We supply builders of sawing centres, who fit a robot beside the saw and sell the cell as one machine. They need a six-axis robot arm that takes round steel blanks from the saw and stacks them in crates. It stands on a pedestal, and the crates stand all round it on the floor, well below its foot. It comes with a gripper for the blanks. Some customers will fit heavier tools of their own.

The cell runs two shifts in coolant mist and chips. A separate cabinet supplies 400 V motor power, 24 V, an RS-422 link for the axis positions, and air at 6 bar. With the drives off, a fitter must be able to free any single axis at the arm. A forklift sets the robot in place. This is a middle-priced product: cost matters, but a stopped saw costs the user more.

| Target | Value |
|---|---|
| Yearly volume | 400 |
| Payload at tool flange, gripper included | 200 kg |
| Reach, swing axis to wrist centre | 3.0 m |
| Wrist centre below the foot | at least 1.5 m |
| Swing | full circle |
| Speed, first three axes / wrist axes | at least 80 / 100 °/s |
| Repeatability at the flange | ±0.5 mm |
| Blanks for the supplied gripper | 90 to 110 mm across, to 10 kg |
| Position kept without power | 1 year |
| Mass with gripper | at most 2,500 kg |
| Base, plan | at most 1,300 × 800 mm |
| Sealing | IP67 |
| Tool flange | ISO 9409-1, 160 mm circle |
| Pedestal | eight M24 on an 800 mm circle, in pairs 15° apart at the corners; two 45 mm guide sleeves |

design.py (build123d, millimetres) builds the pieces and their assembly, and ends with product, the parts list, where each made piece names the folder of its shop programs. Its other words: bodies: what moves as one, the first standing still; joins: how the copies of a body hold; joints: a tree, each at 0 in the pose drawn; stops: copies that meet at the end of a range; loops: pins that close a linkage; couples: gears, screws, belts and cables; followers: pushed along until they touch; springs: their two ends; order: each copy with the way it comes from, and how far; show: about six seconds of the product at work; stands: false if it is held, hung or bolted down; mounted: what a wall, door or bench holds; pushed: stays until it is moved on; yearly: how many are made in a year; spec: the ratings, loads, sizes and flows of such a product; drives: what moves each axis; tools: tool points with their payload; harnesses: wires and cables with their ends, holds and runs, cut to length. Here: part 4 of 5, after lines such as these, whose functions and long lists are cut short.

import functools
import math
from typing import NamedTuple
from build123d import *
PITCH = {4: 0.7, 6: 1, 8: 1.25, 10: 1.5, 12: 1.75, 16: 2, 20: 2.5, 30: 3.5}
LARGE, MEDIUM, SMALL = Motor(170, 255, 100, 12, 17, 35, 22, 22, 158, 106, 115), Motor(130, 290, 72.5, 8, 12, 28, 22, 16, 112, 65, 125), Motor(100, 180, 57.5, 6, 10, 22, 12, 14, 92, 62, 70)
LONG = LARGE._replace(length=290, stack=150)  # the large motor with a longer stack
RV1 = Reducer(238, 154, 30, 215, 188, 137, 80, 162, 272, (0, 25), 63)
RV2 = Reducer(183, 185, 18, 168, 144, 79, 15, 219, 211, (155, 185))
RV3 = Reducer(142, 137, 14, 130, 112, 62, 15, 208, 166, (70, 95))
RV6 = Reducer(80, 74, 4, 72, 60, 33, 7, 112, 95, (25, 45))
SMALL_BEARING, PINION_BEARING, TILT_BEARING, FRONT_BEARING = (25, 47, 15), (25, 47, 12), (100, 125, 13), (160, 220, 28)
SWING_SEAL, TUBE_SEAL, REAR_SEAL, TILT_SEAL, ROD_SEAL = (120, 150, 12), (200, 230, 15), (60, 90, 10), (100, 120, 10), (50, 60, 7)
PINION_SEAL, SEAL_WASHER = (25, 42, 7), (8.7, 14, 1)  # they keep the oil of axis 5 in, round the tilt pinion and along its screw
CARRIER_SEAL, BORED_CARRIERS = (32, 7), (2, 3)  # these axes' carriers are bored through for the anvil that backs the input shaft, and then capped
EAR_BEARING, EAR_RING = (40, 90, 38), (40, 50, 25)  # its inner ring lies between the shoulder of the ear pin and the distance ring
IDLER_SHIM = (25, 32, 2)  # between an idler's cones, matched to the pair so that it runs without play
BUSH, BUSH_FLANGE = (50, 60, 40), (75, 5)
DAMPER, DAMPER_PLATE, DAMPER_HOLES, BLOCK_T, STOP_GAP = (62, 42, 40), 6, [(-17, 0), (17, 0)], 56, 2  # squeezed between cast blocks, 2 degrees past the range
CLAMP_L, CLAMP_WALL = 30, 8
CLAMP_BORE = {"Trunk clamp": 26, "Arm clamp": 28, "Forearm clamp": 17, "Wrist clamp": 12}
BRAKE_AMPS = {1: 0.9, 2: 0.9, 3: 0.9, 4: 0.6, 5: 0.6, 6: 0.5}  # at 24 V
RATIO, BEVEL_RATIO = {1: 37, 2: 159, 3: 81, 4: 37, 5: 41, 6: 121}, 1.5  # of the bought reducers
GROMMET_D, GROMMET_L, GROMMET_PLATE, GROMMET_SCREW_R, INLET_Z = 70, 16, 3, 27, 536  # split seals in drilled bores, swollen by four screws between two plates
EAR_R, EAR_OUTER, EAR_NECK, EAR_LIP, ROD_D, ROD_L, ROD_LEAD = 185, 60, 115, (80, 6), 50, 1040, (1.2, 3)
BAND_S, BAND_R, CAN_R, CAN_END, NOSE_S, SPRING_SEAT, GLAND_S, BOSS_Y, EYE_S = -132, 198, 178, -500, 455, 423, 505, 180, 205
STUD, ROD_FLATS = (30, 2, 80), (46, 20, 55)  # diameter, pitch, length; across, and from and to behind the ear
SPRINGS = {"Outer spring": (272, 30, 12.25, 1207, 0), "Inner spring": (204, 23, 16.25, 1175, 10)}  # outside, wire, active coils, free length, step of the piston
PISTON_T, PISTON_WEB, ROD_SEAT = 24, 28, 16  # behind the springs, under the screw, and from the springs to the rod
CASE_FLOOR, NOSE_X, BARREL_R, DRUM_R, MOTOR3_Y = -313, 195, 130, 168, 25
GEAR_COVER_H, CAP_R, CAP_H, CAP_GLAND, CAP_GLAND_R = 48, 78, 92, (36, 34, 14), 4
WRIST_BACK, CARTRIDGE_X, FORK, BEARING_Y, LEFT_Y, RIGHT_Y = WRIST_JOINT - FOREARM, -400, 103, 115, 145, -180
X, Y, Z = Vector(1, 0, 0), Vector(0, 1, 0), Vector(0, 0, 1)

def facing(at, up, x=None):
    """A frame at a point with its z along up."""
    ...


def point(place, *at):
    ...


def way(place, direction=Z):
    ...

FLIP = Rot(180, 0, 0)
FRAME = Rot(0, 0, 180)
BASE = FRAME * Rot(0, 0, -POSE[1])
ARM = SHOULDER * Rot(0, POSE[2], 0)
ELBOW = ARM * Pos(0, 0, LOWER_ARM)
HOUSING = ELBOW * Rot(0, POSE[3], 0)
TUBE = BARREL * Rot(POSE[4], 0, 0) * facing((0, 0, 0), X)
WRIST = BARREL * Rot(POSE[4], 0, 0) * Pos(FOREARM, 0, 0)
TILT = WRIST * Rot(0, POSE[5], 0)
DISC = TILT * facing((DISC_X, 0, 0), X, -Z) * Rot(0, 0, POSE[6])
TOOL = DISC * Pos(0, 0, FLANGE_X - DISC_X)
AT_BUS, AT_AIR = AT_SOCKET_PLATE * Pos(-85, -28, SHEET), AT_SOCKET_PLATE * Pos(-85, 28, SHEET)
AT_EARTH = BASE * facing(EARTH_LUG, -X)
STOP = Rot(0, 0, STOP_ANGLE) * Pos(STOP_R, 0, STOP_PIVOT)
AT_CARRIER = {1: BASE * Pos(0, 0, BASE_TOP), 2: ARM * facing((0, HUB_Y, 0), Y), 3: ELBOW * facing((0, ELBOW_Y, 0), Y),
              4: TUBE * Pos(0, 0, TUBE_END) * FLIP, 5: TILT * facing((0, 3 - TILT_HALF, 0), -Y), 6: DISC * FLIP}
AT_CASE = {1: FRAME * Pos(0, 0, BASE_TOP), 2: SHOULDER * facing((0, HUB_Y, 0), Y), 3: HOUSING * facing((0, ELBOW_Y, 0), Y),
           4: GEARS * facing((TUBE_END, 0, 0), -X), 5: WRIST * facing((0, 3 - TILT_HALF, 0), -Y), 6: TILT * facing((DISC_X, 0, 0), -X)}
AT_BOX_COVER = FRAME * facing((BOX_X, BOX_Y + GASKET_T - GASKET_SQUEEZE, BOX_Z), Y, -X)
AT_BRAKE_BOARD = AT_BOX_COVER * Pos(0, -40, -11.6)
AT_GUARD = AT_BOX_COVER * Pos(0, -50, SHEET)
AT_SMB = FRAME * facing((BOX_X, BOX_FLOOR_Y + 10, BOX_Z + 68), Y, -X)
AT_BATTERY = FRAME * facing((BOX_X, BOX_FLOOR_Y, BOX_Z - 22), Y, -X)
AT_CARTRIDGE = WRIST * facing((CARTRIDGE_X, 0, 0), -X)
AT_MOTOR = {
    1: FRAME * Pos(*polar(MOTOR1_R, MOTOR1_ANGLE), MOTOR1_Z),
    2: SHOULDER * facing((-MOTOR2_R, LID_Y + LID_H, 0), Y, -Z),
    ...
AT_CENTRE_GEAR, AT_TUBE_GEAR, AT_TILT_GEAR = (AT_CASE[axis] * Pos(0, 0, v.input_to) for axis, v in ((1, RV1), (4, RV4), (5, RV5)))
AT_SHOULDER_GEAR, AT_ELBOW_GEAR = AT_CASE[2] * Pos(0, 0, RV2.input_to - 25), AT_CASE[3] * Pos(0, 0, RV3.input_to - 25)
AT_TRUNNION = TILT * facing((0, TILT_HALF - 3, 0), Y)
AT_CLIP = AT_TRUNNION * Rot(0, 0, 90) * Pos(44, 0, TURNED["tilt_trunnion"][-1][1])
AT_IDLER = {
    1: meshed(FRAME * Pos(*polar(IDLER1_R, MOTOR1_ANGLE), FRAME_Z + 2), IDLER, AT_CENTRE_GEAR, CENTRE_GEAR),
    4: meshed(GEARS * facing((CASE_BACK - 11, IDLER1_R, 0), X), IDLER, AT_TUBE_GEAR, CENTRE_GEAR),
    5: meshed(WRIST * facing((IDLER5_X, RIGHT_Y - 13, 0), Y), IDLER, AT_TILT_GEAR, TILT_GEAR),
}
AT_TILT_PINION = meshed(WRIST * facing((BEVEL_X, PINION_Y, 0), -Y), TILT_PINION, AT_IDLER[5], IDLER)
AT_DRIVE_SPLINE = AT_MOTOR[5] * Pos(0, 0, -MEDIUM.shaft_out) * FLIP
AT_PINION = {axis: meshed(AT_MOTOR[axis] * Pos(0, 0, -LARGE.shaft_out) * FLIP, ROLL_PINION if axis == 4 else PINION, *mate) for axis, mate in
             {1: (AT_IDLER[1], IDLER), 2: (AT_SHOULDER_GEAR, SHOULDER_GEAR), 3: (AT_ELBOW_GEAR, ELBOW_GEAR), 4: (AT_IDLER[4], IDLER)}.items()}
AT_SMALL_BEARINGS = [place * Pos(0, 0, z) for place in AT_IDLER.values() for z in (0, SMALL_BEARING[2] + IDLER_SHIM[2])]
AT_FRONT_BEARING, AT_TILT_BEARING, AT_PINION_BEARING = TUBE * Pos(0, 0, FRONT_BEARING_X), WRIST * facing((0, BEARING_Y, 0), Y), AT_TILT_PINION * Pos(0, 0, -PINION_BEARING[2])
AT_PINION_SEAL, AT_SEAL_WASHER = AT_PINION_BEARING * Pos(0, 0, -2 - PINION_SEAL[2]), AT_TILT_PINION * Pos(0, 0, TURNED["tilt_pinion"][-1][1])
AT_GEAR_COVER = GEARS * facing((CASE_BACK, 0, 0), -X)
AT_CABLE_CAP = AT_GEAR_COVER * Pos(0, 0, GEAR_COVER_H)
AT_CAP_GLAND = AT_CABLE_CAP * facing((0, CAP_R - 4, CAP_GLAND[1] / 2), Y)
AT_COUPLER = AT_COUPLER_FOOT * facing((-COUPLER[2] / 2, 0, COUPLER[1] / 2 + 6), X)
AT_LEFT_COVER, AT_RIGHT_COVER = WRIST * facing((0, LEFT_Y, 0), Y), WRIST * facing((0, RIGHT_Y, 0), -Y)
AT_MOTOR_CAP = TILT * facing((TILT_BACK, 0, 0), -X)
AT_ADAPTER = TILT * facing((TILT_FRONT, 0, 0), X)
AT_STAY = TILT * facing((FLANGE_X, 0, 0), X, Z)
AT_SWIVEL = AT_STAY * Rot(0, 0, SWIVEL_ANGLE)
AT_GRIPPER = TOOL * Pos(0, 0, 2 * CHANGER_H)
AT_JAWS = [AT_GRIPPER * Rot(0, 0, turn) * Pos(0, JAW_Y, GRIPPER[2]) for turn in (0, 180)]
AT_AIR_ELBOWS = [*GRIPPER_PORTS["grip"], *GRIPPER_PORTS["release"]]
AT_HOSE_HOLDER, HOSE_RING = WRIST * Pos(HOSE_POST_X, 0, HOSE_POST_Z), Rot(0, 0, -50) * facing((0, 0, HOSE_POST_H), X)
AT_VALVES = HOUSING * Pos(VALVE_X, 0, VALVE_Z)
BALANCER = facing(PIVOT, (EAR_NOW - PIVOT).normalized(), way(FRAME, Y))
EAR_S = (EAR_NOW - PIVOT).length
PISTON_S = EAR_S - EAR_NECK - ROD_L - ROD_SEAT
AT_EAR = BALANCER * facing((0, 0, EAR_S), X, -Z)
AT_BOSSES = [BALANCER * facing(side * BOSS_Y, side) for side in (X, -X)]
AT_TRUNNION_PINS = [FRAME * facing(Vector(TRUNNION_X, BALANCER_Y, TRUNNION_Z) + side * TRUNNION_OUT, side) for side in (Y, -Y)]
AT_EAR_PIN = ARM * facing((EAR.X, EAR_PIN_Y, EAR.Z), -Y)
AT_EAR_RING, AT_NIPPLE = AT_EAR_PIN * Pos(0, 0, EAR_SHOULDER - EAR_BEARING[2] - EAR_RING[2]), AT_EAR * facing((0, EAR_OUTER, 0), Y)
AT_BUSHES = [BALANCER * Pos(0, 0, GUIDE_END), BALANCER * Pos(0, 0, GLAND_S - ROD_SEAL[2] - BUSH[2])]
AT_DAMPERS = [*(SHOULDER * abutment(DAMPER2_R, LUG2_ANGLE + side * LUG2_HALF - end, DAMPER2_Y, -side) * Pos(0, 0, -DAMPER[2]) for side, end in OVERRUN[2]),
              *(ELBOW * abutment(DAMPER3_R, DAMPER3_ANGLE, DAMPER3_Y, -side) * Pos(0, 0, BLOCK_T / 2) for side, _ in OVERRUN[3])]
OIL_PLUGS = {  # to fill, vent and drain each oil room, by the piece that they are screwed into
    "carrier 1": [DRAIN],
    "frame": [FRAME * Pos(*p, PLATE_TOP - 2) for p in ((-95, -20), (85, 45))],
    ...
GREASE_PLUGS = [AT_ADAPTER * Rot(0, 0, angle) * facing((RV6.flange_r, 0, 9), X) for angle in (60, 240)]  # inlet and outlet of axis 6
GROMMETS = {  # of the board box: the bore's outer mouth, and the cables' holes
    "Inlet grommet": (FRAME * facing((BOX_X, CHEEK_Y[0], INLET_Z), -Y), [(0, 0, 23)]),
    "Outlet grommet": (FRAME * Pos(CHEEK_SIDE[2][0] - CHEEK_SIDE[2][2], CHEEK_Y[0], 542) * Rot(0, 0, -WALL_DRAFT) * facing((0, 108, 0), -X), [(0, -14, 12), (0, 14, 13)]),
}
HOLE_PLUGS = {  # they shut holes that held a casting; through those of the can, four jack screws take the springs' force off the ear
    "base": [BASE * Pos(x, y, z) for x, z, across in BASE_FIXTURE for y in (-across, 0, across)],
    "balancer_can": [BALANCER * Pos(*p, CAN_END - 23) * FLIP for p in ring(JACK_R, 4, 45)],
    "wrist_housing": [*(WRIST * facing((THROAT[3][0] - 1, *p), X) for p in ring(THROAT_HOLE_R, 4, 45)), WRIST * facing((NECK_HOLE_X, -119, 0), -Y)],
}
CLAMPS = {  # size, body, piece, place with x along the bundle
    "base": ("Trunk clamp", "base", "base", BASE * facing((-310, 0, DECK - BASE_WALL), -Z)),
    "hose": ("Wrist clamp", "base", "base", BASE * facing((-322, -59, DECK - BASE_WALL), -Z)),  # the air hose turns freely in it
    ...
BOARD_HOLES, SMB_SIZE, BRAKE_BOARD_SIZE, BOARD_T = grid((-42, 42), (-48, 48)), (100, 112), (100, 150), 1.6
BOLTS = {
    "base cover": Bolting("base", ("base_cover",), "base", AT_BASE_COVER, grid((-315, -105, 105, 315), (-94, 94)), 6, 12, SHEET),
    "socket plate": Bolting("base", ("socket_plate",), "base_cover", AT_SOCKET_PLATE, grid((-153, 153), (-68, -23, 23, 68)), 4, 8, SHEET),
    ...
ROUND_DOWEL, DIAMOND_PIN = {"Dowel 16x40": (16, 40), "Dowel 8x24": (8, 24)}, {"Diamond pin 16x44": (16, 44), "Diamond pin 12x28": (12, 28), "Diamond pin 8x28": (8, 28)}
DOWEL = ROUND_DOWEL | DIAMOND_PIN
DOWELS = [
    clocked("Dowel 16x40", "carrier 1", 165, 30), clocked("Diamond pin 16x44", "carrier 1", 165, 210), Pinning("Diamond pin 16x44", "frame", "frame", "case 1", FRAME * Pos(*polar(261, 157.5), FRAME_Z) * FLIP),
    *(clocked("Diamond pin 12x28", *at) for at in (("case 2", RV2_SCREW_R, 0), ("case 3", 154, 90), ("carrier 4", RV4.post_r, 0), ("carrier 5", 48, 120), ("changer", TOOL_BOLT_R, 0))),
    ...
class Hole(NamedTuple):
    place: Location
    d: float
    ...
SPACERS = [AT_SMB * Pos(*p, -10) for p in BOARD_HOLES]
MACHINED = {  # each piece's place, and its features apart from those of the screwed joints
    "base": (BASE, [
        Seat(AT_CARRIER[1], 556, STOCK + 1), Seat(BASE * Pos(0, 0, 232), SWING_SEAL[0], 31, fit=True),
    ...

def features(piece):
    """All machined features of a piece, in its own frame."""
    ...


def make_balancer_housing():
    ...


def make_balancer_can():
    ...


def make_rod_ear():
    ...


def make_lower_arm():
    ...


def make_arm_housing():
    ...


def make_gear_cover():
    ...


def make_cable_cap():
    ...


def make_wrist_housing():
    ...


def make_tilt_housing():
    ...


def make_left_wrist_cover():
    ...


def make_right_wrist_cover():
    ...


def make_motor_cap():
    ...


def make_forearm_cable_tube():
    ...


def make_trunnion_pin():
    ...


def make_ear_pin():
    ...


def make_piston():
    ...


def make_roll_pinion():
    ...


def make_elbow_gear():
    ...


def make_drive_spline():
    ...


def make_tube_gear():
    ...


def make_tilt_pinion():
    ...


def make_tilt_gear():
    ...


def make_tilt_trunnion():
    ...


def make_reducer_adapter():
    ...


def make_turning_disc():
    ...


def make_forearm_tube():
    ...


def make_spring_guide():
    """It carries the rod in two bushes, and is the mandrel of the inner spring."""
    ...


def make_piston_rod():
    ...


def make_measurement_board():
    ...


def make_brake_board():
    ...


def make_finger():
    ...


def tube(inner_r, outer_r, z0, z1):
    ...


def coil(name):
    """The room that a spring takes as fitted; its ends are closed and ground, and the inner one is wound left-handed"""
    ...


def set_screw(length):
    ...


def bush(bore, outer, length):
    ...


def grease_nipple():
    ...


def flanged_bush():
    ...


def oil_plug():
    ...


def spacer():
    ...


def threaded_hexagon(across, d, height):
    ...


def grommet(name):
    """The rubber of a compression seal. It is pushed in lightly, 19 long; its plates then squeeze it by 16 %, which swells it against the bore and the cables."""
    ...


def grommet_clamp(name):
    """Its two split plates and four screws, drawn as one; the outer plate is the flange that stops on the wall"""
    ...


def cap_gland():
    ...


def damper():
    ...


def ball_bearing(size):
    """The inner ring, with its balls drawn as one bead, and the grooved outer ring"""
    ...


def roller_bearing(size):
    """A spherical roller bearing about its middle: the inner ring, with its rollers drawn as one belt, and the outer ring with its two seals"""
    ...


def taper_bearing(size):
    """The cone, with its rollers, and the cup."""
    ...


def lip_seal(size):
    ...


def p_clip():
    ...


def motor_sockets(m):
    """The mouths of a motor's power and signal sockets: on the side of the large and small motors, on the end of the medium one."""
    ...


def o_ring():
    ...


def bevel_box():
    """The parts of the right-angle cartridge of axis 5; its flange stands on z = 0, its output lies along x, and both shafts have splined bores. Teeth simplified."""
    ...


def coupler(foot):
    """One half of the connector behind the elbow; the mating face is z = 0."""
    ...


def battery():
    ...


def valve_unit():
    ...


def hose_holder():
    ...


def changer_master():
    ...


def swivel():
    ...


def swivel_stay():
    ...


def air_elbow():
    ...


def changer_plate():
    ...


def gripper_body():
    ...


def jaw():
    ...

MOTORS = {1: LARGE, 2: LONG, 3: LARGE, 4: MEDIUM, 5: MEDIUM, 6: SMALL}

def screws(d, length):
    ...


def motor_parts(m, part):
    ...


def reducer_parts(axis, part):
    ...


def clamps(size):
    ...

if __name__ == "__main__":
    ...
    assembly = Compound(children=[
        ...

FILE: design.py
        AT_SMB * make_measurement_board(),  # Measurement board-1
        AT_BRAKE_BOARD * make_brake_board(),  # Brake board-1
        *[place * spacer() for place in SPACERS],  # Spacer
        *[AT_BRAKE_BOARD * Pos(*p, BOARD_T) * threaded_hexagon(7, 4, 10) for p in BOARD_HOLES],  # Cover spacer
        GROMMETS["Inlet grommet"][0] * grommet("Inlet grommet"),  # Inlet grommet-1
        GROMMETS["Outlet grommet"][0] * grommet("Outlet grommet"),  # Outlet grommet-1
        GROMMETS["Inlet grommet"][0] * grommet_clamp("Inlet grommet"),  # Inlet grommet clamp-1
        GROMMETS["Outlet grommet"][0] * grommet_clamp("Outlet grommet"),  # Outlet grommet clamp-1
        AT_BATTERY * battery(),  # Battery-1
        *[place * damper() for place in AT_DAMPERS],  # Damper
        ARM * make_lower_arm(),  # Lower arm-1
        BALANCER * make_balancer_housing(),  # Balancer housing-1
        BALANCER * make_balancer_can(),  # Balancer can-1
        BALANCER * make_spring_guide(),  # Spring guide-1
        BALANCER * Pos(0, 0, GLAND_S - ROD_SEAL[2]) * lip_seal(ROD_SEAL),  # Rod seal-1
        BALANCER * Pos(0, 0, PISTON_S) * make_piston(),  # Piston-1
        BALANCER * Pos(0, 0, PISTON_S) * coil("Outer spring"),  # Outer spring-1
        BALANCER * Pos(0, 0, PISTON_S + SPRINGS["Inner spring"][4]) * coil("Inner spring"),  # Inner spring-1
        BALANCER * Pos(0, 0, PISTON_S + ROD_SEAT) * make_piston_rod(),  # Piston rod-1
        BALANCER * Pos(0, 0, EAR_S - EAR_NECK + STUD[2] / 2) * tube(0, STUD[0] / 2, -STUD[2], 0),  # Ear stud-1
        AT_EAR * make_rod_ear(),  # Rod ear-1
        AT_EAR * roller_bearing(EAR_BEARING)[0],  # Ear bearing inner-1
        AT_EAR * roller_bearing(EAR_BEARING)[1],  # Ear bearing outer-1
        AT_EAR_RING * bush(*EAR_RING),  # Ear ring-1
        AT_NIPPLE * grease_nipple(),  # Grease nipple-1
        *[place * bush(*BUSH) for place in AT_BUSHES],  # Bush
        *[place * flanged_bush() for place in AT_BOSSES],  # Flanged bush
        *[place * make_trunnion_pin() for place in AT_TRUNNION_PINS],  # Trunnion pin
        AT_EAR_PIN * make_ear_pin(),  # Ear pin-1
        *[place * set_screw(8) for place in GREASE_PLUGS],  # Grease plug
        *[place * set_screw(10) for places in HOLE_PLUGS.values() for place in places],  # Hole plug
        HOUSING * make_arm_housing(),  # Arm housing-1
        AT_ELBOW_GEAR * make_elbow_gear(),  # Elbow gear-1
        AT_PINION[4] * make_roll_pinion(),  # Roll pinion-1
        AT_TUBE_GEAR * make_tube_gear(),  # Tube gear-1
        AT_CARRIER[4] * make_forearm_cable_tube(),  # Forearm cable tube-1
        AT_GEAR_COVER * make_gear_cover(),  # Gear cover-1
        AT_GEAR_COVER * Pos(0, 0, 12 + REAR_SEAL[2]) * FLIP * lip_seal(REAR_SEAL),  # Rear seal-1
        AT_CABLE_CAP * make_cable_cap(),  # Cable cap-1
        AT_CAP_GLAND * cap_gland(),  # Cap gland-1
        AT_COUPLER * coupler(foot=True),  # Elbow socket-1
        AT_COUPLER * FLIP * coupler(foot=False),  # Elbow plug-1
        TUBE * make_forearm_tube(),  # Forearm tube-1
        AT_FRONT_BEARING * ball_bearing(FRONT_BEARING)[0],  # Front bearing inner-1
        AT_FRONT_BEARING * ball_bearing(FRONT_BEARING)[1],  # Front bearing outer-1
        TUBE * Pos(0, 0, NOSE_X) * FLIP * lip_seal(TUBE_SEAL),  # Tube seal-1
        *[place * taper_bearing(SMALL_BEARING)[0] for place in AT_SMALL_BEARINGS],  # Small bearing cone
        *[place * taper_bearing(SMALL_BEARING)[1] for place in AT_SMALL_BEARINGS],  # Small bearing cup
        WRIST * make_wrist_housing(),  # Wrist housing-1
        AT_CARTRIDGE * bevel_box()[0],  # Bevel housing-1
        AT_CARTRIDGE * bevel_box()[1],  # Bevel pinion-1
        AT_CARTRIDGE * bevel_box()[2],  # Bevel wheel-1
        AT_TILT_PINION * make_tilt_pinion(),  # Tilt pinion-1
        AT_DRIVE_SPLINE * make_drive_spline(),  # Drive spline-1
        AT_PINION_BEARING * ball_bearing(PINION_BEARING)[0],  # Pinion bearing inner-1
        AT_PINION_BEARING * ball_bearing(PINION_BEARING)[1],  # Pinion bearing outer-1
        AT_PINION_SEAL * lip_seal(PINION_SEAL),  # Pinion seal-1
        AT_SEAL_WASHER * tube(SEAL_WASHER[0] / 2, SEAL_WASHER[1] / 2, 0, SEAL_WASHER[2]),  # Bonded washer-1
        AT_TILT_GEAR * make_tilt_gear(),  # Tilt gear-1
        AT_TRUNNION * make_tilt_trunnion(),  # Tilt trunnion-1
        AT_CLIP * p_clip(),  # Tilt clip-1
        AT_TILT_BEARING * ball_bearing(TILT_BEARING)[0],  # Tilt bearing inner-1
        AT_TILT_BEARING * ball_bearing(TILT_BEARING)[1],  # Tilt bearing outer-1
        AT_TILT_BEARING * Pos(0, 0, FORK - BEARING_Y) * lip_seal(TILT_SEAL),  # Tilt seal-1
        AT_LEFT_COVER * make_left_wrist_cover(),  # Left wrist cover-1
        AT_RIGHT_COVER * make_right_wrist_cover(),  # Right wrist cover-1
        TILT * make_tilt_housing(),  # Tilt housing-1
        AT_MOTOR_CAP * make_motor_cap(),  # Motor cap-1
        AT_ADAPTER * make_reducer_adapter(),  # Reducer adapter-1
        DISC * make_turning_disc(),  # Turning disc-1
        TOOL * changer_master(),  # Changer master-1
        AT_SWIVEL * swivel(),  # Swivel-1
        AT_STAY * swivel_stay(),  # Swivel stay-1
        TOOL * changer_plate(),  # Changer plate-1

        AT_GRIPPER * gripper_body(),  # Gripper body-1
        *[place * air_elbow() for place in AT_AIR_ELBOWS],  # Air elbow
        *[place * jaw() for place in AT_JAWS],  # Jaw
        *[BOLTS[name].face * make_finger() for name in ("finger 1", "finger 2")],  # Finger
        AT_VALVES * valve_unit(),  # Valve unit-1
        AT_HOSE_HOLDER * hose_holder(),  # Hose holder-1
        *[place * oil_plug() for places in OIL_PLUGS.values() for place in places],  # Oil plug
        *[place * Pos(0, 0, 1.2) * o_ring() for place in AT_MOTOR.values()],  # Motor seal
        *clamps("Trunk clamp"),  # Trunk clamp
        *clamps("Arm clamp"),  # Arm clamp
        *clamps("Forearm clamp"),  # Forearm clamp
        *clamps("Wrist clamp"),  # Wrist clamp
        *motor_parts(LARGE, "housing"),  # Large motor housing
        *motor_parts(LARGE, "cover"),  # Large motor cover
        *motor_parts(LARGE, "stator"),  # Large motor stator
        *motor_parts(LARGE, "rotor"),  # Large motor rotor
        *motor_parts(LARGE, "bearing"),  # Large motor bearing
        *motor_parts(LARGE, "brake"),  # Large motor brake
        *motor_parts(LARGE, "resolver"),  # Large motor resolver
        *motor_parts(LONG, "housing"),  # Long motor housing
        *motor_parts(LONG, "cover"),  # Long motor cover
        *motor_parts(LONG, "stator"),  # Long motor stator
        *motor_parts(LONG, "rotor"),  # Long motor rotor
        *motor_parts(LONG, "bearing"),  # Long motor bearing
        *motor_parts(LONG, "brake"),  # Long motor brake
        *motor_parts(LONG, "resolver"),  # Long motor resolver
        *motor_parts(MEDIUM, "housing"),  # Medium motor housing
        *motor_parts(MEDIUM, "cover"),  # Medium motor cover
        *motor_parts(MEDIUM, "stator"),  # Medium motor stator
        *motor_parts(MEDIUM, "rotor"),  # Medium motor rotor
        *motor_parts(MEDIUM, "bearing"),  # Medium motor bearing
        *motor_parts(MEDIUM, "brake"),  # Medium motor brake
        *motor_parts(MEDIUM, "resolver"),  # Medium motor resolver
        *motor_parts(SMALL, "housing"),  # Small motor housing
        *motor_parts(SMALL, "cover"),  # Small motor cover
        *motor_parts(SMALL, "stator"),  # Small motor stator
        *motor_parts(SMALL, "rotor"),  # Small motor rotor
        *motor_parts(SMALL, "bearing"),  # Small motor bearing
        *motor_parts(SMALL, "brake"),  # Small motor brake
        *motor_parts(SMALL, "resolver"),  # Small motor resolver
        *reducer_parts(1, "case"),  # Swing reducer case
        *reducer_parts(1, "bearing"),  # Swing reducer bearing
        *reducer_parts(1, "seal"),  # Swing reducer seal
        *reducer_parts(1, "carrier"),  # Swing reducer carrier
        *reducer_parts(1, "disc"),  # Swing reducer disc
        *reducer_parts(1, "crank"),  # Swing reducer crank
        *reducer_parts(1, "input"),  # Swing reducer input
        *reducer_parts(2, "case"),  # Shoulder reducer case
        *reducer_parts(2, "bearing"),  # Shoulder reducer bearing
        *reducer_parts(2, "seal"),  # Shoulder reducer seal
        *reducer_parts(2, "carrier"),  # Shoulder reducer carrier
        *reducer_parts(2, "disc"),  # Shoulder reducer disc
        *reducer_parts(2, "crank"),  # Shoulder reducer crank
        *reducer_parts(2, "input"),  # Shoulder reducer input
        *reducer_parts(3, "case"),  # Elbow reducer case
        *reducer_parts(3, "bearing"),  # Elbow reducer bearing
        *reducer_parts(3, "seal"),  # Elbow reducer seal
        *reducer_parts(3, "carrier"),  # Elbow reducer carrier
        *reducer_parts(3, "disc"),  # Elbow reducer disc
        *reducer_parts(3, "crank"),  # Elbow reducer crank
        *reducer_parts(3, "input"),  # Elbow reducer input
        *reducer_parts(4, "case"),  # Roll reducer case
        *reducer_parts(4, "bearing"),  # Roll reducer bearing
        *reducer_parts(4, "seal"),  # Roll reducer seal
        *reducer_parts(4, "carrier"),  # Roll reducer carrier
        *reducer_parts(4, "disc"),  # Roll reducer disc
        *reducer_parts(4, "crank"),  # Roll reducer crank
        *reducer_parts(4, "input"),  # Roll reducer input
        *reducer_parts(5, "case"),  # Tilt reducer case
        *reducer_parts(5, "bearing"),  # Tilt reducer bearing
        *reducer_parts(5, "seal"),  # Tilt reducer seal
        *reducer_parts(5, "carrier"),  # Tilt reducer carrier
        *reducer_parts(5, "disc"),  # Tilt reducer disc
        *reducer_parts(5, "crank"),  # Tilt reducer crank
        *reducer_parts(5, "input"),  # Tilt reducer input
        *reducer_parts(6, "case"),  # Turn reducer case
        *reducer_parts(6, "bearing"),  # Turn reducer bearing
        *reducer_parts(6, "seal"),  # Turn reducer seal
        *reducer_parts(6, "carrier"),  # Turn reducer carrier
        *reducer_parts(6, "disc"),  # Turn reducer disc
        *reducer_parts(6, "crank"),  # Turn reducer crank
        *reducer_parts(6, "input"),  # Turn reducer input
        *screws(4, 6),  # Screw M4x6
        *screws(4, 8),  # Screw M4x8
        *screws(4, 10),  # Screw M4x10
        *screws(6, 10),  # Screw M6x10
        *screws(6, 12),  # Screw M6x12
        *screws(6, 16),  # Screw M6x16
        *screws(6, 20),  # Screw M6x20
        *screws(6, 25),  # Screw M6x25
        *screws(6, 35),  # Screw M6x35
        *screws(8, 20),  # Screw M8x20
        *screws(8, 25),  # Screw M8x25
        *screws(8, 30),  # Screw M8x30
        *screws(8, 40),  # Screw M8x40
        *screws(8, 55),  # Screw M8x55
        *screws(8, 80),  # Screw M8x80
        *screws(8, 180),  # Screw M8x180
        *screws(10, 30),  # Screw M10x30
        *screws(10, 35),  # Screw M10x35
        *screws(10, 40),  # Screw M10x40
        *screws(12, 35),  # Screw M12x35
        *screws(12, 45),  # Screw M12x45
        *screws(12, 50),  # Screw M12x50
        *screws(12, 90),  # Screw M12x90
        *screws(16, 50),  # Screw M16x50
        *screws(16, 60),  # Screw M16x60
        *screws(20, 60),  # Screw M20x60
    ])


# ---- The product
def copies(name, first, last=None):
    return [f"{name}-{k}" for k in range(first, (last or first) + 1)]


def screw_copies(joint):
    own = BOLTS[joint]
    earlier = sum(len(b.points) for b in list(BOLTS.values())[:list(BOLTS).index(joint)] if (b.d, b.length) == (own.d, own.length))
    return copies(f"Screw M{own.d}x{own.length}", earlier + 1, earlier + len(own.points))


def clamp_copy(name):
    size = CLAMPS[name][0]
    return f"{size}-{[other for other in CLAMPS if CLAMPS[other][0] == size].index(name) + 1}"


def plug_copies(name, places, piece):
    earlier = sum(len(places[other]) for other in list(places)[:list(places).index(piece)])
    return copies(name, earlier + 1, earlier + len(places[piece]))


def oil_plugs(*pieces):
    return [c for piece in pieces for c in plug_copies("Oil plug", OIL_PLUGS, piece)]


def hole_plugs(piece):
    return plug_copies("Hole plug", HOLE_PLUGS, piece)


DOWEL_COPIES = {f"{pin.size}-{sum(other.size == pin.size for other in DOWELS[:k + 1])}": pin for k, pin in enumerate(DOWELS)}
MOTOR_NAME = {LARGE: "Large motor", LONG: "Long motor", MEDIUM: "Medium motor", SMALL: "Small motor"}
REDUCER_NAME = {1: "Swing reducer", 2: "Shoulder reducer", 3: "Elbow reducer", 4: "Roll reducer", 5: "Tilt reducer", 6: "Turn reducer"}
STATOR_SIDE, CASE_SIDE, CARRIER_SIDE = ("housing", "cover", "stator", "bearing", "brake", "resolver"), ("case", "bearing", "seal"), ("carrier", "disc", "crank")
COUNT = {"bearing": 2, "disc": 2, "crank": 3}


def motor_copies(axis, parts=(*STATOR_SIDE, "rotor")):
    earlier = sum(MOTORS[other] is MOTORS[axis] for other in range(1, axis))
    return [c for part in parts for n in [COUNT.get(part, 1)] for c in copies(f"{MOTOR_NAME[MOTORS[axis]]} {part}", earlier * n + 1, earlier * n + n)]


def reducer_copies(axis, parts=(*CASE_SIDE, *CARRIER_SIDE, "input")):
    return [c for part in parts for c in copies(f"{REDUCER_NAME[axis]} {part}", 1, COUNT.get(part, 1))]


ORANGE, GREY, BLACK, STEEL = "#d9541a paint", "#8d9694 paint", "black paint", "steel"
MADE = {
    ("ductile iron EN-GJS-500-14", ORANGE): ["Frame"],  # common 400-15 would yield only 6 % above the neck's peak stress
    ("ductile iron", ORANGE): ["Base", "Shoulder lid", "Balancer housing", "Balancer can", "Spring guide", "Rod ear", "Lower arm", "Arm housing", "Forearm tube", "Wrist housing", "Tilt housing"],
    ("aluminium A356", ORANGE): ["Gear cover", "Cable cap", "Left wrist cover", "Right wrist cover", "Motor cap"],
    ("case-hardening steel 16MnCr5", STEEL): ["Motor pinion", "Elbow pinion", "Roll pinion", "Idler", "Centre gear", "Shoulder gear", "Elbow gear", "Drive spline", "Tube gear", "Tilt pinion", "Tilt gear"],
    ("alloy steel 42CrMo4", STEEL): ["Idler pin", "Ear pin", "Tilt trunnion"],
    ("steel C45", "blackened steel"): ["Piston", "Turning disc"],
    ("alloy steel 42CrMo4", ORANGE): ["Stop pin", "Trunnion pin"],
    ("steel C45", ORANGE): ["Reducer adapter"],
    ("stainless steel 304", "stainless steel"): ["Swing cable tube", "Forearm cable tube"],
    ("hardened shaft steel", "chrome"): ["Piston rod"],
    ("mild steel S235", GREY): ["Base cover", "Calibration post"],
    ("mild steel S235", BLACK): ["Socket plate"],
    ("mild steel S235", ORANGE): ["Box cover"],
    ("PA12", "black plastic"): ["Button guard"],
    ("silicone", "black rubber"): ["Button skin"],
    ("rubber EPDM", "black rubber"): ["Box gasket"],
    ("FR4", "green plastic"): ["Measurement board", "Brake board"],
    ("aluminium 7075-T6", BLACK): ["Finger"],
}
MOTOR_SOLD = {m: (f"AC servo motor 400 V {torque} Nm {amps} A {rpm} rpm with 24 V brake, resolver and thermistor", kg) for m, (torque, amps, rpm, kg) in
              {LARGE: (30, 22, 4500, 29), LONG: (38, 28, 4500, 35), MEDIUM: (20, 12, 3600, 20), SMALL: (7, 5, 4000, 7.5)}.items()}
MOTOR_SHARE = {"housing": (0.15, ORANGE), "cover": (0.035, ORANGE), "stator": (0.34, "copper"), "rotor": (0.19, STEEL), "bearing": (0.01, STEEL), "brake": (0.25, "blackened steel"), "resolver": (0.015, "brass")}
WIDE_ROTOR_SHARE = {"housing": 0.13, "stator": 0.35, "rotor": 0.31, "brake": 0.14}  # of all but the medium motor
REDUCER_SOLD = {1: ("hollow cycloidal reducer RV-500C class", 160), 2: ("cycloidal reducer 9000 Nm, main bearings for 18 kNm and 55 kN", 125), 3: ("cycloidal reducer RV-500N class", 57),
                4: ("hollow cycloidal reducer 1300 Nm, through-bolted", 16), 5: ("cycloidal reducer 1300 Nm, through-bolted", 14), 6: ("cycloidal reducer RV-80N class", 9.3)}
REDUCER_SHARE = {"case": (0.32, ORANGE), "bearing": (0.025, STEEL), "seal": (0.003, "black rubber"), "carrier": (0.44, STEEL), "disc": (0.06, STEEL), "crank": (0.018, STEEL), "input": (0.009, STEEL)}
ROLL_SHARE = {"case": 0.34, "bearing": 0.04, "carrier": 0.365, "disc": 0.037, "crank": 0.009, "input": 0.11}  # its wide bore takes from carrier and discs
BOUGHT = {  # as sold, finish, grams
    **{f"{MOTOR_NAME[m]} {part}": (sold, finish, round(1000 * kg * (share if m is MEDIUM else WIDE_ROTOR_SHARE.get(part, share)))) for m, (sold, kg) in MOTOR_SOLD.items() for part, (share, finish) in MOTOR_SHARE.items()},
    **{f"{REDUCER_NAME[axis]} {part}": (f"{sold}, {RATIO[axis]}:1", ORANGE if (axis, part) == (1, "carrier") else finish, round(1000 * kg * (ROLL_SHARE.get(part, share) if axis == 4 else share)))
       for axis, (sold, kg) in REDUCER_SOLD.items() for part, (share, finish) in REDUCER_SHARE.items()},
    **{f"Small bearing {half}": ("taper roller bearing 32005", STEEL, grams) for half, grams in (("cone", 72), ("cup", 38))},
    **{f"Ear bearing {half}": ("sealed spherical roller bearing BS2-2308-2RS, {}x{}x{}, with lubrication groove, 140 kN static".format(*EAR_BEARING), STEEL, grams) for half, grams in (("inner", 700), ("outer", 450))},
    "Ear ring": ("ground spacer ring {}x{}x{}".format(*EAR_RING), STEEL, 140), "Grease nipple": ("DIN 71412 grease nipple M6", "zinc steel", 3),
    **{f"{name} bearing {half}": (f"sealed ball bearing {number}", STEEL, round(grams * share)) for name, number, grams in (("Pinion", 6005, 80), ("Tilt", 61820, 310), ("Front", 61932, 2700)) for half, share in (("inner", 0.6), ("outer", 0.4))},
    **{f"{name} seal": ("radial shaft seal FKM {}x{}x{}".format(*size), "black rubber", size[1]) for name, size in (("Swing", SWING_SEAL), ("Tube", TUBE_SEAL), ("Rear", REAR_SEAL), ("Tilt", TILT_SEAL))},
    "Pinion seal": ("radial shaft seal FKM {}x{}x{}".format(*PINION_SEAL), "black rubber", 10), "Bonded washer": ("bonded sealing washer M8, {}x{}x{}, steel with FKM lip".format(*SEAL_WASHER), "zinc steel", 1),
    "Rod seal": ("rod wiper FKM {}x{}x{}".format(*ROD_SEAL), "black rubber", 15), "Carrier seal": ("gearbox end cap {}x{}, FKM on a steel insert".format(*CARRIER_SEAL), "black rubber", 9),
    **{f"Bevel {part}": (f"spiral bevel gearbox {BEVEL_RATIO}:1, 60 Nm, splined bores", STEEL, grams) for part, grams in (("housing", 7500), ("pinion", 650), ("wheel", 1000))},
    **{size: (f"hinged cable clamp {bore} mm", "zinc steel", 4 * bore) for size, bore in CLAMP_BORE.items()},
    **{name: (f"diamond locating pin {d}x{length}, hardened and ground, shank p6, head e8", STEEL, round(0.0048 * d * d * length)) for name, (d, length) in DIAMOND_PIN.items()},
    "Tilt clip": (f"DIN 3016 cushioned P-clip {CLAMP_BORE['Wrist clamp']} mm", "zinc steel", 9),
    "Heavy connector": ("modular heavy-duty connector 32 poles 690 V, 40 A power modules, IP67 bulkhead housing with potted back, and hood", BLACK, 620),
    **{f"Elbow {half}": ("modular heavy-duty connector 32 poles, 500 V 16 A power and screened signal modules, IP67 housing and latched hood", "#7d8f99 paint", 280) for half in ("socket", "plug")},
    "Bus connector": ("M23 bulkhead socket 12 poles with plug", BLACK, 140), "Air inlet": ("bulkhead rotary push-in air fitting 8 mm", "brass", 70), "Air elbow": ("swivelling push-in elbow M6 for 6 mm hose", "black plastic", 6),
    "Battery": ("lithium battery pack 7.2 V 17 Ah, primary cells with protection diode and fuse", "blue plastic", 230),
    "Damper": ("polyurethane buffer {}x{}x{} on a steel plate".format(*DAMPER), "black rubber", 210),
    "Bush": ("graphite-plugged bronze bush 50x60x40", "bronze", 290), "Flanged bush": ("graphite-plugged bronze flanged bush 50x60x40", "bronze", 350),
    "Ear stud": ("stud M{}x{}, {} long, grade 10.9, rolled thread".format(*STUD), "blackened steel", 410), "Grease plug": ("DIN 906 pipe plug M10x1", "zinc steel", 3),
    "Motor seal": ("O-ring FKM 83x3", "black rubber", 3), "Oil plug": ("DIN 908 screw plug M16x1.5 with seal", "zinc steel", 25), "Spacer": ("hexagon spacer M4x10 male-female", "brass", 4),
    # From a spring works. With the curvature factor they work between 355 and 810 MPa over the whole range, and keep 142 and 134 mm to solid, where EN 13906-1 asks 133 of cycled springs.
    **{name: (f"compression spring {wire}x{outer}x{free}, {active} active coils, EN 13906-1, hot-coiled from ground 51CrV4 bar, peened and preset", BLACK, round((active + 2) * (outer - wire) * (math.pi * wire) ** 2 / 4 * 0.00785, -2))
       for name, (outer, wire, active, free, _) in SPRINGS.items()},
    "Cover spacer": ("hexagon spacer M4x10 female-female", "brass", 3), "Bulkhead nut": ("lock nut M20x1.5", "brass", 9),
    "Idler shim": ("ground spacer ring {}x{}x{}".format(*IDLER_SHIM), STEEL, 5), "Cap gland": ("cable gland EPDM {}x{}, moulded round its cables".format(*CAP_GLAND), "black rubber", 18),
    **{name + part: (f"split compression seal {GROMMET_D} mm for {' and '.join(str(d) for *_, d in holes)} mm, IP67, EPDM moulded round its cables between stainless plates", finish, grams)
       for name, (_, holes) in GROMMETS.items() for part, finish, grams in (("", "black rubber", 65), (" clamp", "stainless steel", 190))},
    "Valve unit": ("valve terminal 24 V with fieldbus node", "#7d8f99 paint", 3400), "Hose holder": ("conduit holder 35 mm on M12 post", "black plastic", 380),
    **{name: ("pneumatic tool changer ISO 9409-1-160, kept locked by a spring without air, with rotary feed-through and slip ring; two air ways and three contacts pass on to its plate", BLACK, grams) for name, grams in (("Changer master", 3400), ("Changer plate", 2600), ("Swivel", 750), ("Swivel stay", 200))},
    **{name: ("parallel gripper with pneumatic cylinder 1600 N, 16 mm a jaw, and pilot-operated check valve at its closing port", finish, grams) for name, finish, grams in (("Gripper body", BLACK, 2700), ("Jaw", "blackened steel", 500))},
}
STANDARD = {"Stop axle": "ISO2338 16x70", **{name: "ISO2338 {}x{}".format(*size) for name, size in ROUND_DOWEL.items()}, "Hole plug": "ISO4026 M10x10", **{f"Screw M{b.d}x{b.length}": f"ISO4762 M{b.d}x{b.length}" for b in BOLTS.values()}}
NUTS = {"Spacer": Hole(Pos(0, 0, 10), 4, 7, 7, PITCH[4]), "Cover spacer": Hole(Pos(0, 0, 10), 4, 10, 10, PITCH[4]), "Bulkhead nut": Hole(Pos(0, 0, 6), 20, 6, 6, 1.5)}
STUDS = {"Oil plug": (16, 1.5, 12), "Grease plug": (10, 1, 8), "Grease nipple": (6, 1, 5), "Air elbow": (6, 1, 5), "Ear stud": STUD, "Spacer": (4, 0.7, 6), "Hose holder": (12, 1.75, 16), "Bus connector": (20, 1.5, 12), "Air inlet": (20, 1.5, 12)}


def folder(name):
    return name.lower().replace(" ", "_")


def threads(name):
    key = {f"{sold} {part}": f"{part} {axis}" for axis, sold in REDUCER_NAME.items() for part in ("case", "carrier", "input")}.get(name, folder(name))
    holes = [f for f in features(key) if isinstance(f, Hole) and f.thread] if key in MACHINED else [hole for own, hole in NUTS.items() if own == name]
    found = [{"male": False, "d": h.d, "pitch": h.pitch, "from": h.place.position, "to": point(h.place, 0, 0, -h.thread)} for h in holes]
    found += [{"male": True, "d": d, "pitch": pitch, "from": [0, 0, 0], "to": [0, 0, -length]} for own, (d, pitch, length) in STUDS.items() if own == name]
    return {"threads": found} if found else {}


def pair(k):
    return [f"Small bearing {half}-{k}" for half in ("cone", "cup")]


def rings(name):
    return [f"{name} bearing {half}-1" for half in ("inner", "outer")]


def idler_axle(k):
    return [f"Idler pin-{k}", f"Idler shim-{k}", *copies("Small bearing cone", 2 * k - 1, 2 * k)]


BODIES = {
    "base": ["Base-1"],
    "stop pin": ["Stop pin-1"],
    "frame": ["Frame-1", "Swing seal-1", *idler_axle(1), "Shoulder lid-1", "Box cover-1", "Box gasket-1", "Button skin-1", "Button guard-1", "Measurement board-1", "Brake board-1", "Battery-1",
              *copies("Spacer", 1, 4), *copies("Cover spacer", 1, 4), *(name + part for name in GROMMETS for part in ("-1", " clamp-1")), *copies("Damper", 1, 2), *copies("Trunnion pin", 1, 2), *oil_plugs("frame", "shoulder_lid"), *copies("Motor seal", 1, 2),
              *(c for axis in (1, 2) for c in motor_copies(axis, STATOR_SIDE) + reducer_copies(axis, CASE_SIDE))],
    **{f"input {axis}": [*reducer_copies(axis, ("input",)), f"{name} gear-1"] for axis, name in enumerate(("Centre", "Shoulder", "Elbow", "Tube", "Tilt"), 1)},
    **{f"idler {axis}": [f"Idler-{k}", *copies("Small bearing cup", 2 * k - 1, 2 * k)] for k, axis in enumerate(AT_IDLER, 1)},
    "balancer": ["Balancer housing-1", "Balancer can-1", "Spring guide-1", "Rod seal-1", *(f"{name}-1" for name in SPRINGS), *copies("Bush", 1, 2), *copies("Flanged bush", 1, 2), *hole_plugs("balancer_can")],
    "rod": ["Piston rod-1", "Piston-1", "Ear stud-1", "Rod ear-1", "Ear bearing outer-1", "Grease nipple-1"],
    "lower arm": ["Lower arm-1", "Ear pin-1", "Ear bearing inner-1", "Ear ring-1", *copies("Damper", 3, 4), *copies("Carrier seal", 1, 2), *reducer_copies(2, CARRIER_SIDE), *reducer_copies(3, CARRIER_SIDE)],
    "arm housing": ["Arm housing-1", "Gear cover-1", "Cable cap-1", "Cap gland-1", "Elbow socket-1", "Elbow plug-1", "Rear seal-1", "Tube seal-1", "Front bearing outer-1", *idler_axle(2), "Valve unit-1",
                    *oil_plugs("arm_housing", "gear_cover"), *copies("Motor seal", 3, 4), *(c for axis in (3, 4) for c in motor_copies(axis, STATOR_SIDE) + reducer_copies(axis, CASE_SIDE))],
    "forearm": ["Forearm tube-1", "Forearm cable tube-1", "Front bearing inner-1", *reducer_copies(4, CARRIER_SIDE), "Wrist housing-1", "Bevel housing-1", *hole_plugs("wrist_housing"), *idler_axle(3), "Pinion bearing outer-1", "Pinion seal-1",
                "Tilt bearing outer-1", "Tilt seal-1", "Left wrist cover-1", "Right wrist cover-1", *oil_plugs("right_wrist_cover"), "Hose holder-1", "Motor seal-5", *motor_copies(5, STATOR_SIDE), *reducer_copies(5, CASE_SIDE)],
    "tilt pinion": ["Tilt pinion-1", "Bevel wheel-1", "Pinion bearing inner-1", "Bonded washer-1"],
    "tilt": ["Tilt housing-1", *reducer_copies(5, CARRIER_SIDE), "Tilt trunnion-1", "Tilt clip-1", "Tilt bearing inner-1", "Motor cap-1", "Reducer adapter-1", *copies("Grease plug", 1, 2), "Swivel-1", "Swivel stay-1", "Motor seal-6",
             *motor_copies(6, STATOR_SIDE), *reducer_copies(6, CASE_SIDE)],
    "disc": ["Turning disc-1", "Changer master-1", "Changer plate-1", "Gripper body-1", *copies("Air elbow", 1, 4), *reducer_copies(6, CARRIER_SIDE)],
    **{f"jaw {k}": [f"Jaw-{k}", f"Finger-{k}"] for k in (1, 2)},
}
ON_ROTOR = {1: "Motor pinion-1", 2: "Motor pinion-2", 3: "Elbow pinion-1", 4: "Roll pinion-1", 5: "Drive spline-1", 6: "Turn reducer input-1"}
BODIES |= {f"rotor {axis}": [*motor_copies(axis, ("rotor",)), driven] for axis, driven in ON_ROTOR.items()}
BODIES["rotor 5"].append("Bevel pinion-1")
for dowel, pinning in DOWEL_COPIES.items():
    BODIES[BOLTS[pinning.joint].body].append(dowel)
for joint, bolting in BOLTS.items():
    BODIES[bolting.body] += screw_copies(joint)
for held, (_, body, _, _) in CLAMPS.items():
    BODIES[body].append(clamp_copy(held))

# Shoulder gear and elbow gear are warmed to 150 C and pressed on at the bench, with the input shaft on an anvil through the carrier.
PRESSED = {
    "Base-1": ["Swing cable tube-1", "Stop axle-1"], "Frame-1": ["Swing seal-1", "Idler pin-1", *(f"{name}-1" for name in GROMMETS)],
    **{f"{host}-{k}": copies(f"Small bearing {half}", 2 * k - 1, 2 * k) for k in (1, 2, 3) for host, half in (("Idler pin", "cone"), ("Idler", "cup"))},
    "Shoulder gear-1": ["Shoulder reducer input-1"], "Elbow gear-1": ["Elbow reducer input-1"], "Shoulder reducer carrier-1": ["Carrier seal-1"], "Elbow reducer carrier-1": ["Carrier seal-2"],
    "Balancer housing-1": copies("Flanged bush", 1, 2), "Spring guide-1": [*copies("Bush", 1, 2), "Rod seal-1"], "Rod ear-1": ["Ear bearing outer-1"], "Ear pin-1": ["Ear bearing inner-1"], "Lower arm-1": ["Ear ring-1", "Ear pin-1"],
    "Arm housing-1": ["Tube seal-1", "Idler pin-2"], "Gear cover-1": ["Rear seal-1"], "Cable cap-1": ["Cap gland-1"], "Forearm tube-1": ["Front bearing inner-1"], "Roll reducer carrier-1": ["Forearm cable tube-1"],
    "Wrist housing-1": ["Idler pin-3", "Tilt seal-1", "Pinion seal-1"], "Tilt pinion-1": ["Pinion bearing inner-1"], "Tilt trunnion-1": ["Tilt bearing inner-1"],
    **{driven: motor_copies(axis, ("rotor",)) for axis, driven in ON_ROTOR.items()},
}
for dowel, pinning in DOWEL_COPIES.items():
    PRESSED.setdefault(f"{pinning.into.replace('_', ' ').capitalize()}-1", []).append(dowel)
AXES = {  # on, moves, place with z along the axis
    1: ("base", "frame", AT_CASE[1] * Pos(0, 0, RV1.length / 2)), 2: ("frame", "lower arm", AT_CASE[2] * Pos(0, 0, RV2.length / 2)), 3: ("lower arm", "arm housing", AT_CASE[3] * Pos(0, 0, RV3.length / 2)),
    4: ("arm housing", "forearm", TUBE), 5: ("forearm", "tilt", WRIST * facing((0, 0, 0), Y)), 6: ("tilt", "disc", DISC * Pos(0, 0, -RV6.length / 2)),
}
SHAFTS = {  # what turns in the gear trains: on which body, where
    **{f"rotor {axis}": (BOLTS[f"motor {axis}"].body, place) for axis, place in AT_MOTOR.items()},
    "input 1": ("frame", AT_CENTRE_GEAR), "idler 1": ("frame", AT_IDLER[1]), "input 2": ("frame", AT_SHOULDER_GEAR), "input 3": ("arm housing", AT_ELBOW_GEAR),
    "input 4": ("arm housing", AT_TUBE_GEAR), "idler 4": ("arm housing", AT_IDLER[4]), "input 5": ("forearm", AT_TILT_GEAR), "idler 5": ("forearm", AT_IDLER[5]), "tilt pinion": ("forearm", AT_TILT_PINION),
}
# The lesser of the reducer's rating and motor times gearing at 82 %. On axis 2 the balancer leaves 8.9 kN m at most, with the tool and 200 kg more at the flange.
DRIVES = {1: (4500, 12000, 100), 2: (9000, 22500, 90), 3: (4900, 12000, 90), 4: (1300, 3200, 150), 5: (1260, 2500, 120), 6: (650, 1900, 190)}  # rated and peak N m, degrees a second


def hinge(name, on, moves, place, **more):
    return {"name": name, "type": "hinge", "on": on, "moves": moves, "at": place.position, "axis": way(place), **more}


def gears(follows, wheel, teeth, drive, mate, mate_teeth):
    places = {**{name: place for name, (_, place) in SHAFTS.items()}, **{f"axis {axis}": row[2] for axis, row in AXES.items()}}
    return {"follows": follows, "drive": drive, "ratio": -mate_teeth / teeth * round(way(places[follows]).dot(way(places[drive]))), "between": [wheel, mate]}


def unit(follows, drive, ratio, *between):
    return {"follows": follows, "drive": drive, "ratio": ratio, "between": between, "unit": True}


def put(what, place=None, travel=0, direction=Z):
    """A step of the order: what comes in along a direction of a place."""
    return {"put": [what] if isinstance(what, str) else what, **({"from": way(place, direction), "travel": travel} if travel else {})}


def screw_in(joint):
    return put(screw_copies(joint), BOLTS[joint].face, BOLTS[joint].length + BOLTS[joint].sunk + 5)


def fit_dowels(joint):
    return [put(dowel, pin.place, DOWEL[pin.size][1]) for dowel, pin in DOWEL_COPIES.items() if pin.joint == joint]


def mount(what, joint, travel=30):
    return [put(what, BOLTS[joint].face, travel), screw_in(joint)]


def group(name, *steps):
    return {"group": name, "steps": steps}


def fit_motor(axis):
    """With the cover off, the rotor's tail stands on the anvil while its pinion is pressed in, so that the bearings take none of the force."""
    place, opened = AT_MOTOR[axis], ("rotor", *(part for part in STATOR_SIDE if part != "cover"))
    steps = put(motor_copies(axis, opened)), put(ON_ROTOR[axis], place, 40, -Z), put(motor_copies(axis, ("cover",)), place, 50), put(f"Motor seal-{axis}", place, 30, -Z)
    return [group(f"motor {axis}", *steps), *mount(f"@motor {axis}", f"motor {axis}", 130)]


def fit_geared_reducer(axis, gear, travel):
    name, place = REDUCER_NAME[axis].lower(), AT_CARRIER[axis]
    steps = put(reducer_copies(axis)), put(gear, place, 30), put(f"Carrier seal-{BORED_CARRIERS.index(axis) + 1}", place, 20, -Z)
    return [group(name, *steps), *fit_dowels(f"case {axis}"), *mount(f"@{name}", f"case {axis}", travel)]


def fit_idler(axis):
    place, k = AT_IDLER[axis], list(AT_IDLER).index(axis) + 1
    steps = put(f"Idler-{k}"), put(pair(2 * k - 1), place, 20, -Z), put(f"Idler shim-{k}", place, 20), put(pair(2 * k), place, 20), put(f"Idler pin-{k}", place, 80, -Z)
    return [group(f"idler {axis}", *steps), put(f"@idler {axis}", place, 70, -Z)]


def fit_dampers(*numbers):
    return [step for k in numbers for step in (put(f"Damper-{k}", AT_DAMPERS[k - 1], 20), put(screw_copies(f"damper {k}"), AT_DAMPERS[k - 1], 60))]


def fit_clamps(*names):
    return [step for name in names for step in mount(clamp_copy(name), f"{name} clamp", 130)]


def fit_plugs(piece):
    return put(oil_plugs(piece), OIL_PLUGS[piece][0], 20)


ORDER = [
    put("Base-1"), put(hole_plugs("base"), BASE, 20), *fit_clamps("base", "hose"), put("Swing cable tube-1", BASE, 40), *fit_dowels("carrier 1"),
    put("Stop pin-1", BASE, 170), put("Stop axle-1", BASE * STOP, 80, X), *mount("Calibration post-1", "post"),
    *mount(reducer_copies(1), "carrier 1", 220), fit_plugs("carrier 1"), *mount("Centre gear-1", "centre gear", 60),
    group("frame", put("Frame-1"), *fit_dowels("frame"), put("Swing seal-1", FRAME, 60, -Z), *fit_idler(1)), *mount("@frame", "frame", 90), *fit_motor(1), fit_plugs("frame"),
    *fit_geared_reducer(2, "Shoulder gear-1", 230), *fit_dowels("lid"), *mount("Shoulder lid-1", "lid"), *fit_motor(2), fit_plugs("shoulder_lid"),
    *fit_dampers(1, 2), *fit_clamps("swing", "shoulder"),
    group("lower arm", put("Lower arm-1"), put("Ear ring-1", AT_EAR_RING, 190), *fit_dowels("carrier 2"), *fit_dowels("carrier 3"), *fit_dampers(3, 4)), *mount("@lower arm", "carrier 2", 50), *fit_clamps("hub", "window"),
    group("piston", put("Piston rod-1"), *mount("Piston-1", "piston")),
    group("ear", put("Rod ear-1"), put(rings("Ear"), AT_EAR, 60), put("Grease nipple-1", AT_NIPPLE, 15), put("Ear stud-1", BALANCER, 50, -Z)),
    group("guide", put("Spring guide-1"), put("Bush-1", BALANCER, 50, -Z), put("Bush-2", BALANCER, 60), put("Rod seal-1", BALANCER, 20)),
    group("balancer", put("Balancer housing-1"), *(put(f"Flanged bush-{k}", place, 50) for k, place in enumerate(AT_BOSSES, 1)), *mount("@guide", "guide", 540), put([f"{name}-1" for name in SPRINGS], BALANCER, 560, -Z),
          put("@piston", BALANCER, ROD_L + 10, -Z), put("@ear", BALANCER, 50), put("Balancer can-1", BALANCER, 400, -Z), put(screw_copies("can"), BALANCER, 680)),
    # The balancer is really closed in a press, and pinned with the arm upright and its piston on jack screws
    {"put": ["@balancer"], "path": [way(BALANCER) * -145, Z * 400]},
    *mount("Trunnion pin-1", "trunnion pin 1", 100), *mount("Trunnion pin-2", "trunnion pin 2", 100), *mount("Ear pin-1", "ear pin", 230), put(hole_plugs("balancer_can"), BALANCER, 25, -Z),
    group("gear cover", put("Gear cover-1"), put("Rear seal-1", AT_GEAR_COVER, 30, -Z)),
    group("tube", put("Forearm tube-1"), put("Tube seal-1", TUBE, 500, -Z), put(rings("Front"), TUBE, 480, -Z), *fit_dowels("carrier 4")),
    group("roll reducer", put(reducer_copies(4)), put("Forearm cable tube-1", TUBE, 160)),
    group("arm housing", put("Arm housing-1"), *fit_dowels("case 4"), *mount("@roll reducer", "case 4", 130), put("@tube", TUBE, 520), screw_in("carrier 4"),
          *mount("Tube gear-1", "tube gear", 60), *fit_idler(4), *fit_dowels("gear cover"), *mount("@gear cover", "gear cover", 70),
          *fit_geared_reducer(3, "Elbow gear-1", 140)),
    put("@arm housing", ELBOW, 60, Y), screw_in("carrier 3"), *fit_motor(3), *fit_motor(4), fit_plugs("arm_housing"), fit_plugs("gear_cover"), *fit_clamps("elbow", "cap", "nose"), *mount(["Elbow socket-1", "Elbow plug-1"], "coupler"),
    group("axis 6", put("Reducer adapter-1"), *(put(f"Grease plug-{k}", place, 15) for k, place in enumerate(GREASE_PLUGS, 1)), *fit_dowels("motor 6"), put(reducer_copies(6, CASE_SIDE + CARRIER_SIDE), AT_ADAPTER, 80), *fit_motor(6)),
    group("tilt", put("Tilt housing-1"), *fit_dowels("case 6"), *mount("@axis 6", "case 6", 200), group("disc", put("Turning disc-1"), *fit_dowels("disc")), *mount("@disc", "disc"), *mount("Motor cap-1", "motor cap", 50)),
    group("trunnion", put("Tilt trunnion-1"), put(rings("Tilt"), AT_TRUNNION, 40, -Z)),
    group("tilt pinion", put("Tilt pinion-1"), put(rings("Pinion"), AT_TILT_PINION, 160, -Z)),
    group("wrist", put("Wrist housing-1"), put(hole_plugs("wrist_housing")[:4], WRIST, 20, X), put(hole_plugs("wrist_housing")[4], WRIST, 20, -Y),
          *fit_dowels("cartridge"), *mount(["Bevel housing-1", "Bevel pinion-1", "Bevel wheel-1"], "cartridge", 330), *fit_motor(5), put("@tilt", WRIST, 320, X),
          *fit_dowels("carrier 5"), *fit_dowels("case 5"), *mount(reducer_copies(5), "case 5", 100), screw_in("carrier 5"), put("Tilt seal-1", AT_TRUNNION, 90), *mount("@trunnion", "trunnion", 60),
          *mount("Tilt gear-1", "tilt gear"), put("Pinion seal-1", AT_PINION_SEAL, 60), put("@tilt pinion", AT_TILT_PINION, 200), put("Bonded washer-1", AT_SEAL_WASHER, 20), screw_in("tilt pinion"),
          *fit_idler(5), *mount("Right wrist cover-1", "right cover"), fit_plugs("right_wrist_cover"),
          *fit_clamps("neck"), *mount("Tilt clip-1", "clip"), *mount("Left wrist cover-1", "left cover", 40), *fit_dowels("wrist")),
    put("@wrist", TUBE, 220), *(put(screw, TUBE, 45, -Z) for screw in screw_copies("wrist")),
    put(copies("Spacer", 1, 4), AT_SMB, 150), *mount("Measurement board-1", "measurement board", 140), *mount("Battery-1", "battery", 150),
    # The arm's harness is laid with the base's rear still open: its trunk clamp is shut and its earth lug screwed on through that opening, and the covers follow.
    *mount("Valve unit-1", "valves"), put(screw_copies("earth"), AT_EARTH, 180), *(put([f"{name}-1", f"{name} clamp-1"], place, 30) for name, (place, _) in GROMMETS.items()),
    group("socket plate", put("Socket plate-1"), put(["Bus connector-1", "Air inlet-1"], AT_BUS, 20), put(copies("Bulkhead nut", 1, 2), AT_BUS, 20, -Z)),
    *mount("Base cover-1", "base cover", 100), *mount("@socket plate", "socket plate", 100), *mount("Heavy connector-1", "power socket", 100), *mount("Heavy connector-2", "user socket", 100),
    group("box cover", put("Box cover-1"), put(copies("Cover spacer", 1, 4), AT_BOX_COVER, 20, -Z), screw_in("cover spacers"), *mount("Brake board-1", "brake board"), put("Button skin-1", AT_GUARD, 20), *mount("Button guard-1", "guard")),
    put("Box gasket-1", AT_BOX_COVER, 20), *mount("@box cover", "box cover", 40),
    put("Cap gland-1", AT_CABLE_CAP, 40), *mount("Cable cap-1", "cable cap", 100),
    put("Hose holder-1", AT_HOSE_HOLDER, 20), *fit_dowels("changer"), *mount(["Changer master-1", "Swivel-1"], "changer"), *mount("Swivel stay-1", "stay"), put("Changer plate-1", TOOL, 20), *mount(["Gripper body-1", "Jaw-1", "Jaw-2"], "gripper"),
    *mount("Finger-1", "finger 1"), *mount("Finger-2", "finger 2"), *(put(f"Air elbow-{k}", place, 20) for k, place in enumerate(AT_AIR_ELBOWS, 1)),
]

# ---- Wiring
# Supplies, all from the controller's cabinet through the base's connectors:
#   3 x 400 V from each axis' drive, 22 A (axes 1, 3), 28 A (2), 12 A (4, 5), 5 A (6): power connector, three phases and earth to each motor's power plug (M23, 630 V 30 A; M40, 70 A, on axis 2; Mini-Fit, 600 V 9 A, on axis 6).
#   24 V, 5 A brake lift, and 24 V release for the buttons: power connector, brake board, a 1.5 A fuse and a pair of wires to each motor's power plug.
#   24 V, 0.3 A and RS-422: bus connector, measurement board, which excites and reads the resolvers and thermistors by screened pairs to each motor's signal plug; 7.2 V battery while it is off.
#   24 V, 2 A with fieldbus, and air at 6 bar: user connector and air inlet, valve unit, hose pack, rotary feed-through, tool changer, and from its plate by two hoses to the gripper's cylinder and an M8 lead to its jaw sensor.
# Earth: its own screw in the base, and a core to each motor, which bonds the link that it is screwed to; the lower arm holds only sleeved cable.
# The stop button is the cabinet's: it cuts the drives and the brake lift, and the brakes close by their springs.
# The release buttons work only while the cabinet's key switch grounds PERMIT; the controller reads PRESSED and RAIL_ON, and stops if a button sticks or the release rail is on without that key.
# Through axis 1 the wires lie unbound in an open braid, so that each twists on its own: 180 degrees over 410 mm, where the thickest bears 500 a metre. The air hose runs free beside them from a rotary fitting.
# Axis 4 has the same braid: 300 degrees over 865 mm, where the thickest bears 450 a metre.
# Motors 5 and 6 have a harness of their own. It is laid on the wrist at the bench, drawn through the forearm as the wrist goes on, and plugged in behind the elbow.
PHASE_WIRE = {LARGE: (4, "PTFE flex", 17), LONG: (6, "PTFE flex", 21), MEDIUM: (1.5, "flex", 7), SMALL: (0.75, "flex", 4)}  # mm2, kind, and amps rms over a working cycle
CORE_COLOURS = ["white", "brown", "green", "yellow", "grey", "pink", "blue", "red"]
USER_SUPPLY, FIELDBUS = ["+24V_USER", "0V_USER"], ["CAN_H", "CAN_L"]


def led(place, *points):
    return [point(place, *p) for p in points]


def through(name, hole, inward=False):
    place, holes = GROMMETS[name]
    return led(place, *((*holes[hole][:2], z) for z in sorted((-GROMMET_L - GROMMET_PLATE, GROMMET_PLATE), reverse=inward)))


def socket(on, by, place, **more):
    return {"on": on, "by": by, "at": place.position, "out": way(place), "row": way(place, X), **more}

def motor_ends(axis, **more):
    m = MOTORS[axis]
    on, plugs = ("housing", ("Mini-Fit 2x3", "Micro-Fit 2x5")) if m is SMALL else ("cover", ("M40 6" if m is LONG else "M23 6", "M23 12"))
    return {f"{end}{axis}": socket(motor_copies(axis, (on,))[0], by, AT_MOTOR[axis] * mouth, keyed=f"coded for axis {axis}", **more) for end, by, mouth in zip("ms", plugs, motor_sockets(m))}


def clamped(*names):
    return {name: {"by": clamp_copy(name), "at": point(place, 0, 0, CLAMP_BORE[size] / 2 + CLAMP_WALL), "along": way(place, X)} for name, (size, _, _, place) in CLAMPS.items() if name in names}


def breakout(place, at, along):
    return {"at": point(place, *at), "along": way(place, along).normalized()}


def cable(kind, start, end, nets, first=1, last=1, amps=()):
    return {"kind": kind, "from": start, "to": end, "cores": [[net, str(first + k), str(last + k), "screen" if net == "SCREEN" else CORE_COLOURS[k], dict(amps).get(net, 0.05)] for k, net in enumerate(nets)]}


def phases(axis, start, first, end, last):
    mm2, kind, amps = PHASE_WIRE[MOTORS[axis]]
    return [[net, f"{start}.{first + k}", f"{end}.{last + k}", f"{mm2} mm2 {colour} {kind} 600 V", amps * (net != "PE")]
            for k, (net, colour) in enumerate(((f"U{axis}", "brown"), (f"V{axis}", "black"), (f"W{axis}", "grey"), ("PE", "green-yellow")))]


def brake_pair(axis, start, first, end, last):
    return [[net, f"{start}.{first + k}", f"{end}.{last + k}", f"0.5 mm2 {colour} flex 600 V", BRAKE_AMPS[axis]] for k, (net, colour) in enumerate(((f"BRAKE{axis}", "red"), ("GND", "blue")))]


def run(*via, cover="orange sleeve"):
    return {"via": via, "cover": cover} if cover else via


SIGNAL_CABLE = "4x2x0.14 screened twisted-pair robot cable"
COIL = [(60, 90 - 60 * k, 164 - 2 * k) for k in range(10)]  # radius, angle and y of the turn and a half round axis 5
POWER_PINS = {**{axis: (f"m{axis}", 1) for axis in (1, 2, 3, 4)}, 5: ("coupler", 1), 6: ("coupler", 7)}  # where the arm's harness ends for each motor, and its first pin
SIGNAL_PINS = {**{axis: (f"s{axis}", 1) for axis in (1, 2, 3, 4)}, 5: ("coupler", 13), 6: ("coupler", 22)}
ARM_HARNESS = {
    "name": "Arm", "after": "Valve unit-1",
